Hand-over note: stopcock adapter for vacuum desiccators

I visited a laboratory supplier whose customers dry samples under vacuum. They need a hand-turned tap that sits in the ground socket of a desiccator lid and takes a vacuum hose. The user pumps the vessel down, shuts the tap, takes the hose off and leaves the vessel overnight. Later the user lets air in slowly, so that powders are not blown about. They want 3,000 a year.

What it must fit:
- The socket is NS 29/32 to ISO 383: 29.2 mm at the wide end, 32 mm long, taper 1:10 on the diameter. The lids are borosilicate glass 3.3.
- The hose is thick rubber vacuum hose, 6 mm bore and 16 mm outside.
- Shelves leave 110 mm above the socket's wide end, hose included. The tap itself must stay within 40 mm of the socket's axis, or it gets knocked when the lid is slid off.

What it must do:
- Bear full vacuum, 1 bar from outside, and hold it overnight with the hose off. Vessels are up to 10 litres.
- Give a clear way through of at least 2 mm when open.
- Turn with two fingers at no more than 0.2 N m, and show at a glance whether it is open or shut.
- Stay together when someone tugs the handle with 10 N, yet come apart by hand, without tools, for cleaning.
- Stand a 30 N push each time the hose goes on, day after day. Some users hold only the lid while they do it.
- Weigh no more than 50 g.

It works at 5 to 60 °C, in air with water and solvent vapour, and is rinsed with water and ethanol.

## Design

## What vacuum and hands do to it

Full vacuum is a mild load. On the socket's wide end it gives 0.1 N/mm² × π/4 × 29.2² = 67 N, and this presses the adapter home. No clamp is needed, but pressure inside would lift the adapter out.

The hose is the hard load. A 30 N push, with only the lid held, bends everything between the socket and the hose. For borosilicate glass I take 7 MPa as the lasting tensile design stress.

Venting sets the opening. Air at 1 bar enters a vacuum at about 0.2 litres a second per mm² of hole, so a few square millimetres are plenty for 10 litres.

## Which tap, and where it sits

| Choice | Option | Verdict |
|---|---|---|
| Valve | Ground glass plug, greased | Chosen: quarter turn, handle shows the state, resists solvents, comes apart by hand |
| | Screw-down needle with polymer seals | Vents more finely, but takes several turns and does not show its state at a glance |
| | Metal ball valve | Needs a seal between metal and glass, and is hard to keep under 50 g |
| Place of tap | Crosswise above the socket | Chosen: stays close to the axis |
| | In a side arm | Bend 11.5 + barrel 15.4 + fused foot 5 + hose grip 12 = 44 mm from the axis; the limit is 40 |
| Hose outlet | Bent square, away from the handle | Chosen: hose top about 100 mm above the socket |
| | Straight up | Takes the hose push without bending, but barrel top 57 + hose grip 12 + hose bend 40 + half a hose 8 = 117 mm; the limit is 110 |

The order from the bottom is cone, shank, neck, crosswise barrel, riser and bent arm.

## A plug that seals and still turns

The key and its seat taper 1:10, from 12.5 mm to 9.5 mm over the 30 mm barrel. Wear is taken up by the key moving deeper. They are lapped, with a grease film of 0.005 mm a side.

The cross hole is 2.5 mm. It passes 4.9 mm² × 0.2 = about 1 litre a second at most, so a 10 litre vessel takes at least ten seconds to fill even if the tap is thrown open. A 4 mm hole would pass 2.6 times as much and make slow venting harder.

The ports are 3.5 mm, so the key can sit 0.5 mm off along its axis before the 2.5 mm way narrows. The hole's mouths are countersunk to 3.3 mm, so that their edges neither chip nor scrape the seat.

Hole and port stop overlapping about 34° from open. At 90° the land between them is 56° of a 5.5 mm radius, or 5.4 mm.

The hole runs parallel to the handle: handle upright is open, handle level is shut. The handle spans 32 mm. Pinched 12 mm either side of centre, 0.2 N m takes about 8 N at each finger.

## Keeping the key in without a tool

A screw nut needs a thread on the glass tail, and a metal clip bears hard on a glass edge. A rubber ring avoids both.

The tail has a groove 1 mm deep with 45° flanks. The ring's lip is 7.2 mm free and stretches over the 9.3 mm tail. It then closes down the groove's outer flank, which pulls the ring against the barrel's small end and draws the key into its seat. I estimate a draw of 5 N, and 16 N to strip a greased key out. Both are to be tested.

The fit is sensitive. On a 1:10 taper, 0.01 mm of diameter moves the key 0.1 mm. The barrel's end and the groove are therefore ground after lapping, each to 0.05 mm from a gauge on its taper.

## Glass that a hand can hold

The shank is 24.5 mm across with a 1.8 mm wall, and gives a hand something to twist when the cone is stuck. Vacuum puts only about 0.1 × 24.5 / (2 × 1.8) = 0.7 MPa into it. It closes to a neck of 13.5 mm outside and 6.4 mm inside.

At the hose the arm is 7.5 mm tube with a 1.5 mm wall. The riser is gathered thicker: it tapers from about 11.6 mm at the barrel to 9.5 mm at the bend, which keeps that size. The bend radius is 11.5 mm, about 1.2 diameters. Three olives with crests of 7.3 to 7.4 mm stretch the 6 mm hose by about a fifth.

With the hose on, 25 mm stays free between hose and ring, enough for fingers to reach the ring.

## Pieces and how they are made

| Piece | Material | Process at 3,000 a year | What it asks of the shape |
|---|---|---|---|
| Body | Borosilicate glass 3.3 | Worked from tube on a glass lathe, fused, annealed; cone and seat ground, seat lapped, small end faced | Walls that thicken gradually, rounded inside corners, a seat open at both ends, all grinding after hot work |
| Key | Borosilicate glass 3.3 | Pressed hot from rod with its handle, annealed, ground, cross-drilled, lapped; groove ground last | Mould parts in the plane of handle and axis; hole parallel to the handle |
| Retaining ring | Natural rubber, 65 Shore A | Compression-moulded | Parts at the rim and at the foot of the lip, so nothing is undercut |

One glass throughout lets the body be fused, and it expands with the lid. The key is solid. It weighs about 10 g (4.4 cm³ × 2.23 g/cm³); a hollow one stays in reserve, as the mass limit is tight.

Tube, rod and silicone grease are bought in. No finished component is.

## Putting it together

1. Finish the body and key, and wash out the abrasive.
2. Grease the key, with a smear on its tail, and push it in from the wide end. The 9.3 mm tail passes the 9.5 mm small end.
3. Hold the handle and press the ring over the tail, flat face first, until the lip drops into the groove.
4. Leak-test open and shut.

## Against the brief

| Target | Verdict |
|---|---|
| NS 29/32 socket | Met: 29.2 mm, 32 mm long, 1:10 |
| 6 mm vacuum hose | Crests 7.3 to 7.4 mm; grip and seal to be tested |
| 110 mm above socket, hose included | Met: about 100 mm |
| Within 40 mm of the axis | Met: about 33 mm, at the arm's tip |
| Bear 1 bar from outside | Met: about 0.7 MPa in the shank; thinnest tube wall about 1.4 mm, at the olives |
| Hold vacuum overnight | To be tested; the land is 5.4 mm |
| Clear way of 2 mm | Met: 2.5 mm |
| Slow venting | To be tested; all throttling happens within 34° |
| Turning at 0.2 N m or less | To be tested; estimate 0.07 to 0.1 N m |
| State seen at a glance | Met: handle upright is open |
| Hold a 10 N tug | To be tested; estimate 16 N |
| Apart by hand | To be tested; about 12 N expected to pull the ring off |
| 30 N hose push, only the lid held | Not met yet: 6.8 MPa at the riser's foot and 6.9 MPa in the neck leave no room under 7 MPa for the peaks at the fused seams; these must be strengthened, then tested |
| 50 g | Not shown: about 49 g as drawn, but 5% more glass in the body passes 50 g, tube walls vary, and the riser's foot and neck must still thicken; the heaviest body is to be worked out with these, shank or key lightened to suit, and the first pieces weighed |
| 5 to 60 °C, water, ethanol, solvent vapour | Glass suits it; ring and grease set the temperature limits and are to be tested |

The hose push sets the thickness of the riser, the bend and the neck. In a 7.5 mm riser the moment above the foot would be 30 N × 29.3 mm = 879 N mm on a section modulus of 39 mm³, or 22 MPa. In a 10 mm neck it would be 30 N × 51.7 mm on 82 mm³, or 19 MPa. Both are below the breaking strength of sound glass but about three times the lasting design stress, and a snapped arm can cut the hand that pushes the hose. Making the thin riser 10 mm shorter would still leave about 15 MPa, and would cut the finger room over the ring to 15 mm, so I keep the height and thicken the glass.

The riser's foot now takes 30 N × 34.3 mm = 1029 N mm on 151 mm³, or 6.8 MPa, and the neck 30 N × 52.4 mm = 1572 N mm on 229 mm³, or 6.9 MPa. The start of the bend takes 30 N × 11.5 mm = 345 N mm on 80 mm³, or 4.3 MPa; the curve raises this about 1.4 times on the inside, to 6 MPa. The sums leave out local peaks where the tubes are fused to the barrel. At most 3% is left below 7 MPa, and blends of 1.5 mm raise the stress by more than that. Before release the blends must grow, and the riser's foot and the neck must thicken, until the peaks too stay below 7 MPa; then the push is to be tested there. The user should still grip the arm just behind the olives, in line with the push, but the glass must not depend on it. A stuck hose is cut off, not pulled.

Other trade-offs:
- The tap has no stop or detent. Friction keeps its setting, and at 180° it is open again.
- As the seat wears, the key sinks and the ring's draw fades, by my estimate to nothing at about 0.35 mm. A seat that is lapped again needs a new key matched to it.
- The ring comes off before grease is cleaned away with a nonpolar solvent, which would swell it.

design.py (build123d, millimetres) builds the pieces and their assembly, and ends with product, the parts list, where each made piece names the folder of its shop programs. Its other words: bodies: what moves as one, the first standing still; joints: a tree, each at 0 in the pose drawn; after: joints that move first; holds_by: the pair that keeps a setting, or hand, or load; order: each copy with the way it comes from, and how far; show: about six seconds of the product at work; stands: false if it is held, hung or bolted down; mounted: what a wall, door or bench holds; comes_out: pulls right out; part_of: the larger machine; yearly: how many are made in a year; spec: the ratings, loads, sizes and flows of such a product.

FILE: design.py
"""Glass stopcock adapter for a desiccator lid: NS 29/32 cone, NS 12.5 key, bent hose arm."""
from math import cos, radians, sin, tan

from build123d import *


TAPER = 1 / 10                      # of cone, seat and key, on the diameter
LEAD_IN = 0.5                       # chamfer on the cone's nose and at both mouths of the seat

# Cone, NS 29/32 to ISO 383, and the shank above it
CONE_D, CONE_L = 29.2, 32
SHANK_D, SHANK_FOOT, SHANK_TOP = 24.5, 36, 58.5
NECK_D, NECK_BORE, NECK_FOOT = 13.5, 6.4, 68.5      # thick, to bear a 30 N push on the hose tip
CONE_WALL, SHANK_WALL = 2, 1.8

# Barrel, with the seat for an NS 12.5 key; x runs from the ports toward the small end
TAP_Z = 81.5
BARREL_L, BARREL_D = 30, 15.4
WIDE_RIM_D, WIDE_RIM_L = 18, 5.5    # leaves room for the neck's blend
SMALL_RIM_D, SMALL_RIM_L = 15.6, 5
SEAT_D = 12.5
PORT_D = 3.5
SEAL_R = 1.5                        # blend where neck and arm are fused to the barrel

# Hose arm, for vacuum hose of 6 mm bore
ARM_D, ARM_Z, ARM_REACH, BEND_R = 7.5, 123.5, 32.5, 11.5
ARM_WALL = 1.5
ARM_FOOT_D, BEND_D = 12, 9.5        # the riser tapers from foot to bend, thick enough for a 30 N push on the tip
ARM_ROOT = 5                        # the port runs this far above the barrel before it widens
OLIVES, OLIVE_PITCH, OLIVE_DEPTH = 3, 3.7, 0.55

# Key
BORE_D = 2.5
BORE_MOUTH_D = 3.3                  # countersunk, so that its edges neither chip nor scrape
FILM = 0.005                        # grease between key and seat
STEM_D, STEM_X = 8.5, -17
HANDLE_X, HANDLE_SPAN = -22.8, 32
HANDLE_D, HANDLE_MID_D, HANDLE_TIP_D = 7.8, 6, 2.5      # round in section
TAIL_D, TAIL_END = 9.3, 22
GROOVE_D, GROOVE_TO, GROOVE_R = 7.3, 19, 0.5            # flanks at 45 degrees, all corners rounded
KEY_TURN = 20

# Retaining ring: a dished washer of 65 Shore A. Its stretched lip closes down the groove's outer flank,
# which pulls the ring home against the barrel and draws the key into its seat with about 5 N.
RING_D, RING_T, RING_DISH = 18.2, 2.7, 15
RING_MOUTH_D, RING_BORE = 10.5, 7.2                     # the bore is a funnel that leads the tail to the lip
LIP_FROM, LIP_TO = 3, 3.3           # from the face; drawn free, 0.25 into the flank
RING_SQUEEZE = 0.1                  # and this far into the barrel's end

END = BARREL_L / 2
BEND_Z = ARM_Z - BEND_R
RING_X = END - RING_SQUEEZE


def cone_r(z):
    return (CONE_D - TAPER * (CONE_L - z)) / 2


def barrel_r(x):
    return (BARREL_D - TAPER * x) / 2


def seat_r(x):
    return (SEAT_D - TAPER * (x + END)) / 2


# Profiles list (radius, length), with a third number where the corner is rounded; stock is left for grinding.
def cone(stock=0):
    return [(cone_r(0) - LEAD_IN + stock, 0), *[(cone_r(z) + stock, z) for z in (LEAD_IN, CONE_L)]]


def shank_outside(stock=0):
    return [(cone_r(0) - CONE_WALL, 0), *cone(stock), (SHANK_D / 2, SHANK_FOOT, 10), (SHANK_D / 2, SHANK_TOP, 10),
            (NECK_D / 2, NECK_FOOT, 10), (NECK_D / 2, TAP_Z - 2)]


def shank_inside():
    bore, throat, port = SHANK_D / 2 - SHANK_WALL, NECK_BORE / 2, TAP_Z - barrel_r(0)
    lip = cone_r(0) - CONE_WALL     # fire-polished
    return [(lip + 0.6, 0), (lip, 0.4, 0.6), (cone_r(CONE_L) - CONE_WALL, CONE_L - 0.5, 4),
            (bore, SHANK_FOOT - 0.5, 10), (bore, SHANK_TOP + 0.4, 8), (throat, NECK_FOOT - 0.6, 10),
            (throat, port - 1, 2), (PORT_D / 2, port + 1, 1), (PORT_D / 2, TAP_Z)]


def barrel_outside(stock=0, end_stock=0):
    wide, small = WIDE_RIM_L - END, END - SMALL_RIM_L
    return [(seat_r(-END) - stock, -END), (seat_r(-END) + 1.2, -END, 1), (WIDE_RIM_D / 2, 2 - END, 2.5),
            (WIDE_RIM_D / 2, wide - 1.2, 2), (barrel_r(wide), wide, 1), (barrel_r(small), small, 1),
            (SMALL_RIM_D / 2, small + 1, 2), (SMALL_RIM_D / 2, END + end_stock, 0.8 + 2 * end_stock),     # stays blunt when faced
            (seat_r(END) - stock, END + end_stock)]


def seat(stock=0):
    wide, small = [(seat_r(x) - stock, x) for x in (LEAD_IN - END, END - LEAD_IN)]
    return [(wide[0] + LEAD_IN, -END), wide, small, (small[0] + LEAD_IN, END)]


def riser_outside():
    return [(ARM_FOOT_D / 2, TAP_Z + 3), (BEND_D / 2, BEND_Z)]      # starts inside the barrel


def riser_inside():
    bore, port = ARM_D / 2 - ARM_WALL, TAP_Z + barrel_r(0)
    return [(PORT_D / 2, TAP_Z), (PORT_D / 2, port + ARM_ROOT, 5), (bore, port + 2 * ARM_ROOT, 5), (bore, BEND_Z)]


def olives(r):
    """The run from the bend to the tip, for a plain radius r."""
    first = ARM_REACH - OLIVES * OLIVE_PITCH
    points = [(r, BEND_R), (r, first - OLIVE_PITCH / 2, 4)]
    for i in range(OLIVES):
        points += [(r - OLIVE_DEPTH, first + i * OLIVE_PITCH, 1), (r + 0.1, first + (i + 0.5) * OLIVE_PITCH, 3.5)]
    return points


def tip_inside():
    return [*olives(ARM_D / 2 - ARM_WALL), (ARM_D / 2 - ARM_WALL - 0.3, ARM_REACH)]


def tip_outside():
    taper = [(BEND_D / 2, BEND_R), (BEND_D / 2, BEND_R + 1, 4), (ARM_D / 2, BEND_R + 6, 4)]
    return [*taper, *olives(ARM_D / 2)[1:], (ARM_D / 2 - 0.3, ARM_REACH, 0.8), tip_inside()[-1]]     # fire-polished end


def key_r(x):
    return seat_r(x) - FILM


def groove():
    floor, tail = GROOVE_D / 2, TAIL_D / 2
    return [(key_r(END), END, GROOVE_R), (floor, END + key_r(END) - floor, GROOVE_R),
            (floor, GROOVE_TO - (tail - floor), GROOVE_R), (tail, GROOVE_TO, GROOVE_R)]


def key_ground(stock=0):
    """Taper, groove and tail, with a lead-in for the ring."""
    profile = [(key_r(-END - 0.3), -END - 0.3), *groove(), (TAIL_D / 2, TAIL_END - 0.6, GROOVE_R), (TAIL_D / 2 - 0.3, TAIL_END)]
    return [(r + stock, *rest) for r, *rest in profile]


def turned(profile, plane=Plane.XY):
    """The solid of revolution of a profile about the plane's normal."""
    corners = [(0, profile[0][1]), *profile, (0, profile[-1][1])]
    with BuildPart() as solid:
        with BuildSketch(Plane(plane.origin, plane.x_dir, -plane.y_dir)) as section:
            Polygon(*[corner[:2] for corner in corners], align=None)
            for r, along, radius in (corner for corner in corners if len(corner) == 3):
                fillet(section.vertices().sort_by_distance((r, along, 0))[0], radius)
        revolve(axis=Axis(plane.origin, plane.z_dir))
    return solid.part


def make_body():
    tap, tip = Plane.YZ.shift_origin((0, 0, TAP_Z)), Plane.YZ.shift_origin((0, 0, ARM_Z))
    with BuildPart() as body:
        # cone and shank, riser, and the barrel fused between them
        add(turned(shank_outside()))
        add(turned(riser_outside()))
        add(turned(barrel_outside(), tap))
        fillet(body.edges(Select.LAST).filter_by(GeomType.BSPLINE), SEAL_R)
        # passage with its two ports, and the seat across it
        add(turned(shank_inside()), mode=Mode.SUBTRACT)
        add(turned(riser_inside()), mode=Mode.SUBTRACT)
        add(turned(seat(), tap), mode=Mode.SUBTRACT)
        # bend and hose tip
        with BuildSketch(Plane.XY.offset(BEND_Z)):
            Circle(BEND_D / 2)
            Circle(ARM_D / 2 - ARM_WALL, mode=Mode.SUBTRACT)
        revolve(axis=Axis((BEND_R, 0, BEND_Z), (0, 1, 0)), revolution_arc=90)
        add(turned(tip_outside(), tip))
        add(turned(tip_inside(), tip), mode=Mode.SUBTRACT)
    return body.part


def key_blank(stock=0):
    wing = [(HANDLE_MID_D / 2, HANDLE_SPAN / 4, 40), (HANDLE_TIP_D / 2, HANDLE_SPAN / 2, 1)]
    handle = [*[(r, -z, radius) for r, z, radius in reversed(wing)], (HANDLE_D / 2, 0, 5), *wing]
    stem = [(HANDLE_D / 2 - 1, HANDLE_X), (STEM_D / 2, HANDLE_X + 2.5, 4), (STEM_D / 2, STEM_X, 1.5)]
    with BuildPart() as key:
        add(turned([*stem, *key_ground(stock)], Plane.YZ))
        add(turned(handle, Plane((HANDLE_X, 0, 0), x_dir=(-1, 0, 0), z_dir=(0, 0, 1))))
        fillet(key.edges(Select.LAST).filter_by(GeomType.BSPLINE), 1)
    return key.part


def make_key():
    with BuildPart() as key:
        add(key_blank())
        # cross hole, parallel to the handle
        with Locations(Plane.XY.offset(key_r(0)), Plane.YX.offset(key_r(0))):
            CounterSinkHole(BORE_D / 2, BORE_MOUTH_D / 2, counter_sink_angle=90)
    return key.part


def make_ring():
    dish, bore, rim = radians(RING_DISH), RING_BORE / 2, RING_D / 2
    edge = RING_T * cos(dish)
    bevel = (edge + (rim - bore) * tan(dish) - LIP_TO) / (1 + tan(dish))    # behind the lip; it lies on the flank
    with BuildPart() as ring:
        with BuildSketch(Plane.XZ):
            Polygon((RING_MOUTH_D / 2, 0), (rim - RING_T * sin(dish), 0), (rim, edge),
                    (bore + bevel, LIP_TO + bevel), (bore, LIP_TO), (bore, LIP_FROM), align=None)
        revolve(axis=Axis.Z)
    return ring.part


if __name__ == "__main__":
    assembly = Compound(children=[
        Location((0, 0, 0)) * make_body(),  # Body-1
        Location((0, 0, TAP_Z), (KEY_TURN, 0, 0)) * make_key(),  # Key-1
        Location((RING_X, 0, TAP_Z), (0, 90, 0)) * make_ring(),  # Retaining ring-1
    ])

GLASS, RUBBER = "borosilicate glass 3.3", "rubber NR"
OPEN, SHUT = -KEY_TURN, 90 - KEY_TURN
KEY_OUT, RING_OFF, HOSE_ON = 40, 10, 12
IN_SEAT, ON_BARREL, IN_GROOVE = ["Key-1", "Body-1"], ["Retaining ring-1", "Body-1"], ["Retaining ring-1", "Key-1"]

# What the hand grips, what moves, and what resists; the ring's forces are for a tail with a smear of grease
SOCKET = {"mate": "NS 29/32 socket", "grip": "Body-1", "at": [0, 0, (SHANK_FOOT + SHANK_TOP) / 2], "by": ["grease"]}
# The arm is gripped between bend and hose, in the line of the push, so that riser and neck are not bent
HOSE = {"mate": "vacuum hose 6 mm", "grip": "Body-1", "at": [(BEND_R + ARM_REACH - HOSE_ON) / 2, 0, ARM_Z],
        "by": ["hose stretched over the olives"]}
HANDLE = {"grip": "Key-1", "hold": "Body-1", "at": [HANDLE_X, 0, TAP_Z]}
TURN = {**HANDLE, "joint": "tap.turn", "by": [IN_SEAT, ON_BARREL, "grease"]}
DRAW = {**HANDLE, "joint": "tap.slide", "by": [IN_SEAT, "grease"]}
RING = {"joint": "ring", "grip": "Retaining ring-1", "hold": "Key-1", "at": [RING_X + RING_T / 2, 0, TAP_Z],
        "by": [IN_GROOVE], "source": "worked"}


def act(name, how, curve):
    return {"act": name, "source": "estimate from practice", **how, "from": curve[0][0], "to": curve[-1][0], "curve": curve}


product = {
    "name": "Stopcock adapter NS 29/32",
    "yearly": 3000,
    "pieces": {
        # the ground cone and the key's tail are matt, the rest of the glass is clear
        "Body": {"folder": "body", "material": GLASS, "finish": "clear"},
        "Key": {"folder": "key", "material": GLASS, "finish": "clear"},
        "Retaining ring": {"folder": "ring", "material": RUBBER, "finish": "#8f2a20 rubber"},
    },
    "bodies": {"frame": ["Body-1"], "key": ["Key-1"], "ring": ["Retaining ring-1"]},
    "joints": [
        # The key turns all round with the ring on; "range" and "after" are for drawing it out only
        # Its setting is kept by the greased taper, which the ring draws tight, as well as by the ring itself
        {"name": "tap", "type": "turn-slide", "on": "frame", "moves": "key", "at": [0, 0, TAP_Z], "axis": [1, 0, 0],
         "range": [-KEY_OUT, 0], "comes_out": True, "after": {"ring": RING_OFF}, "holds_by": ON_BARREL},
        # The ring is stretched out of its groove and over the tail; the key may also turn in its greased lip
        {"name": "ring", "type": "slide", "on": "key", "moves": "ring", "at": [RING_X, 0, TAP_Z], "axis": [1, 0, 0],
         "range": [0, RING_OFF], "comes_out": True, "holds_by": IN_GROOVE},
    ],
    "order": [{"put": ["Body-1"]}, {"put": ["Key-1"], "from": [-1, 0, 0], "travel": KEY_OUT},
              {"put": ["Retaining ring-1"], "from": [1, 0, 0], "travel": RING_OFF}],
    "show": [{"move": {"tap.turn": OPEN}, "seconds": 1}, {"move": {"tap.turn": SHUT}, "seconds": 1.5},
             {"move": {"tap.turn": OPEN + 180}, "seconds": 1.5}, {"move": {"tap.turn": 0}, "seconds": 2}],
    # The body is not fastened: its cone wedges in the lid's socket, and lifts out
    "stands": False, "mounted": ["Body-1"], "part_of": "vacuum desiccator",
    "spec": {
        "mates": [["Body-1", "NS 29/32 cone"]],
        "wetted": ["Body-1", "Key-1"], "meets": ["water", "ethanol"], "range_c": [5, 60], "grams": 49,
        # Here and under flows and loads, the 1 bar acts from outside (full vacuum); it takes no pressure inside
        "bar": 1,
        "flows": [{"of": "air", "bar": 1, "in": [0, 0, 1], "out": [ARM_REACH - 1, 0, ARM_Z], "bore": BORE_D,
                   "open": {"tap.turn": OPEN}, "shut": {"tap.turn": SHUT}}],
        "loads": [{"in": "Body-1", "bar": 1}, {"joint": "tap.turn", "newton_metres": 0.2},
                  {"on": "Body-1", "newtons": 30, "way": [-1, 0, 0], "at": [ARM_REACH, 0, ARM_Z]}],
        "acts": [
            act("ground joint", SOCKET, [[0, 0], [CONE_L - 2, 1], [CONE_L, 15]]),
            act("hose on barb", HOSE, [[0, 0], [2, 15], [6, 22], [HOSE_ON, 30]]),
            act("shut the tap", TURN, [[OPEN, 0], [OPEN + 2, 100], [OPEN + 10, 70], [SHUT, 70]]),
            act("hose off barb", HOSE, [[HOSE_ON, 0], [HOSE_ON - 1, 30], [6, 20], [2, 12], [0, 0]]),
            act("open the tap", TURN, [[SHUT, 0], [SHUT - 2, 100], [SHUT - 10, 70], [OPEN, 70]]),
            act("ground joint out", SOCKET, [[CONE_L, 20], [CONE_L - 2, 1], [0, 0.4]]),
            act("pull the ring off", RING, [[0, 0], [1.3, 6], [3, 5], [5.5, 12], [7.5, 6], [9, 4], [RING_OFF, 0]]),
            act("draw the key", DRAW, [[0, 0], [-0.3, 5], [-3, 0.5], [-KEY_OUT, 0.1]]),
            act("seat the key", DRAW, [[-KEY_OUT, 0.1], [-3, 0.5], [0, 8]]),
            act("press the ring on", RING, [[RING_OFF, 0], [5.3, 0], [4, 7], [2.5, 4], [0.5, 3], [0.3, 0], [0, 12]]),
        ],
    },
}
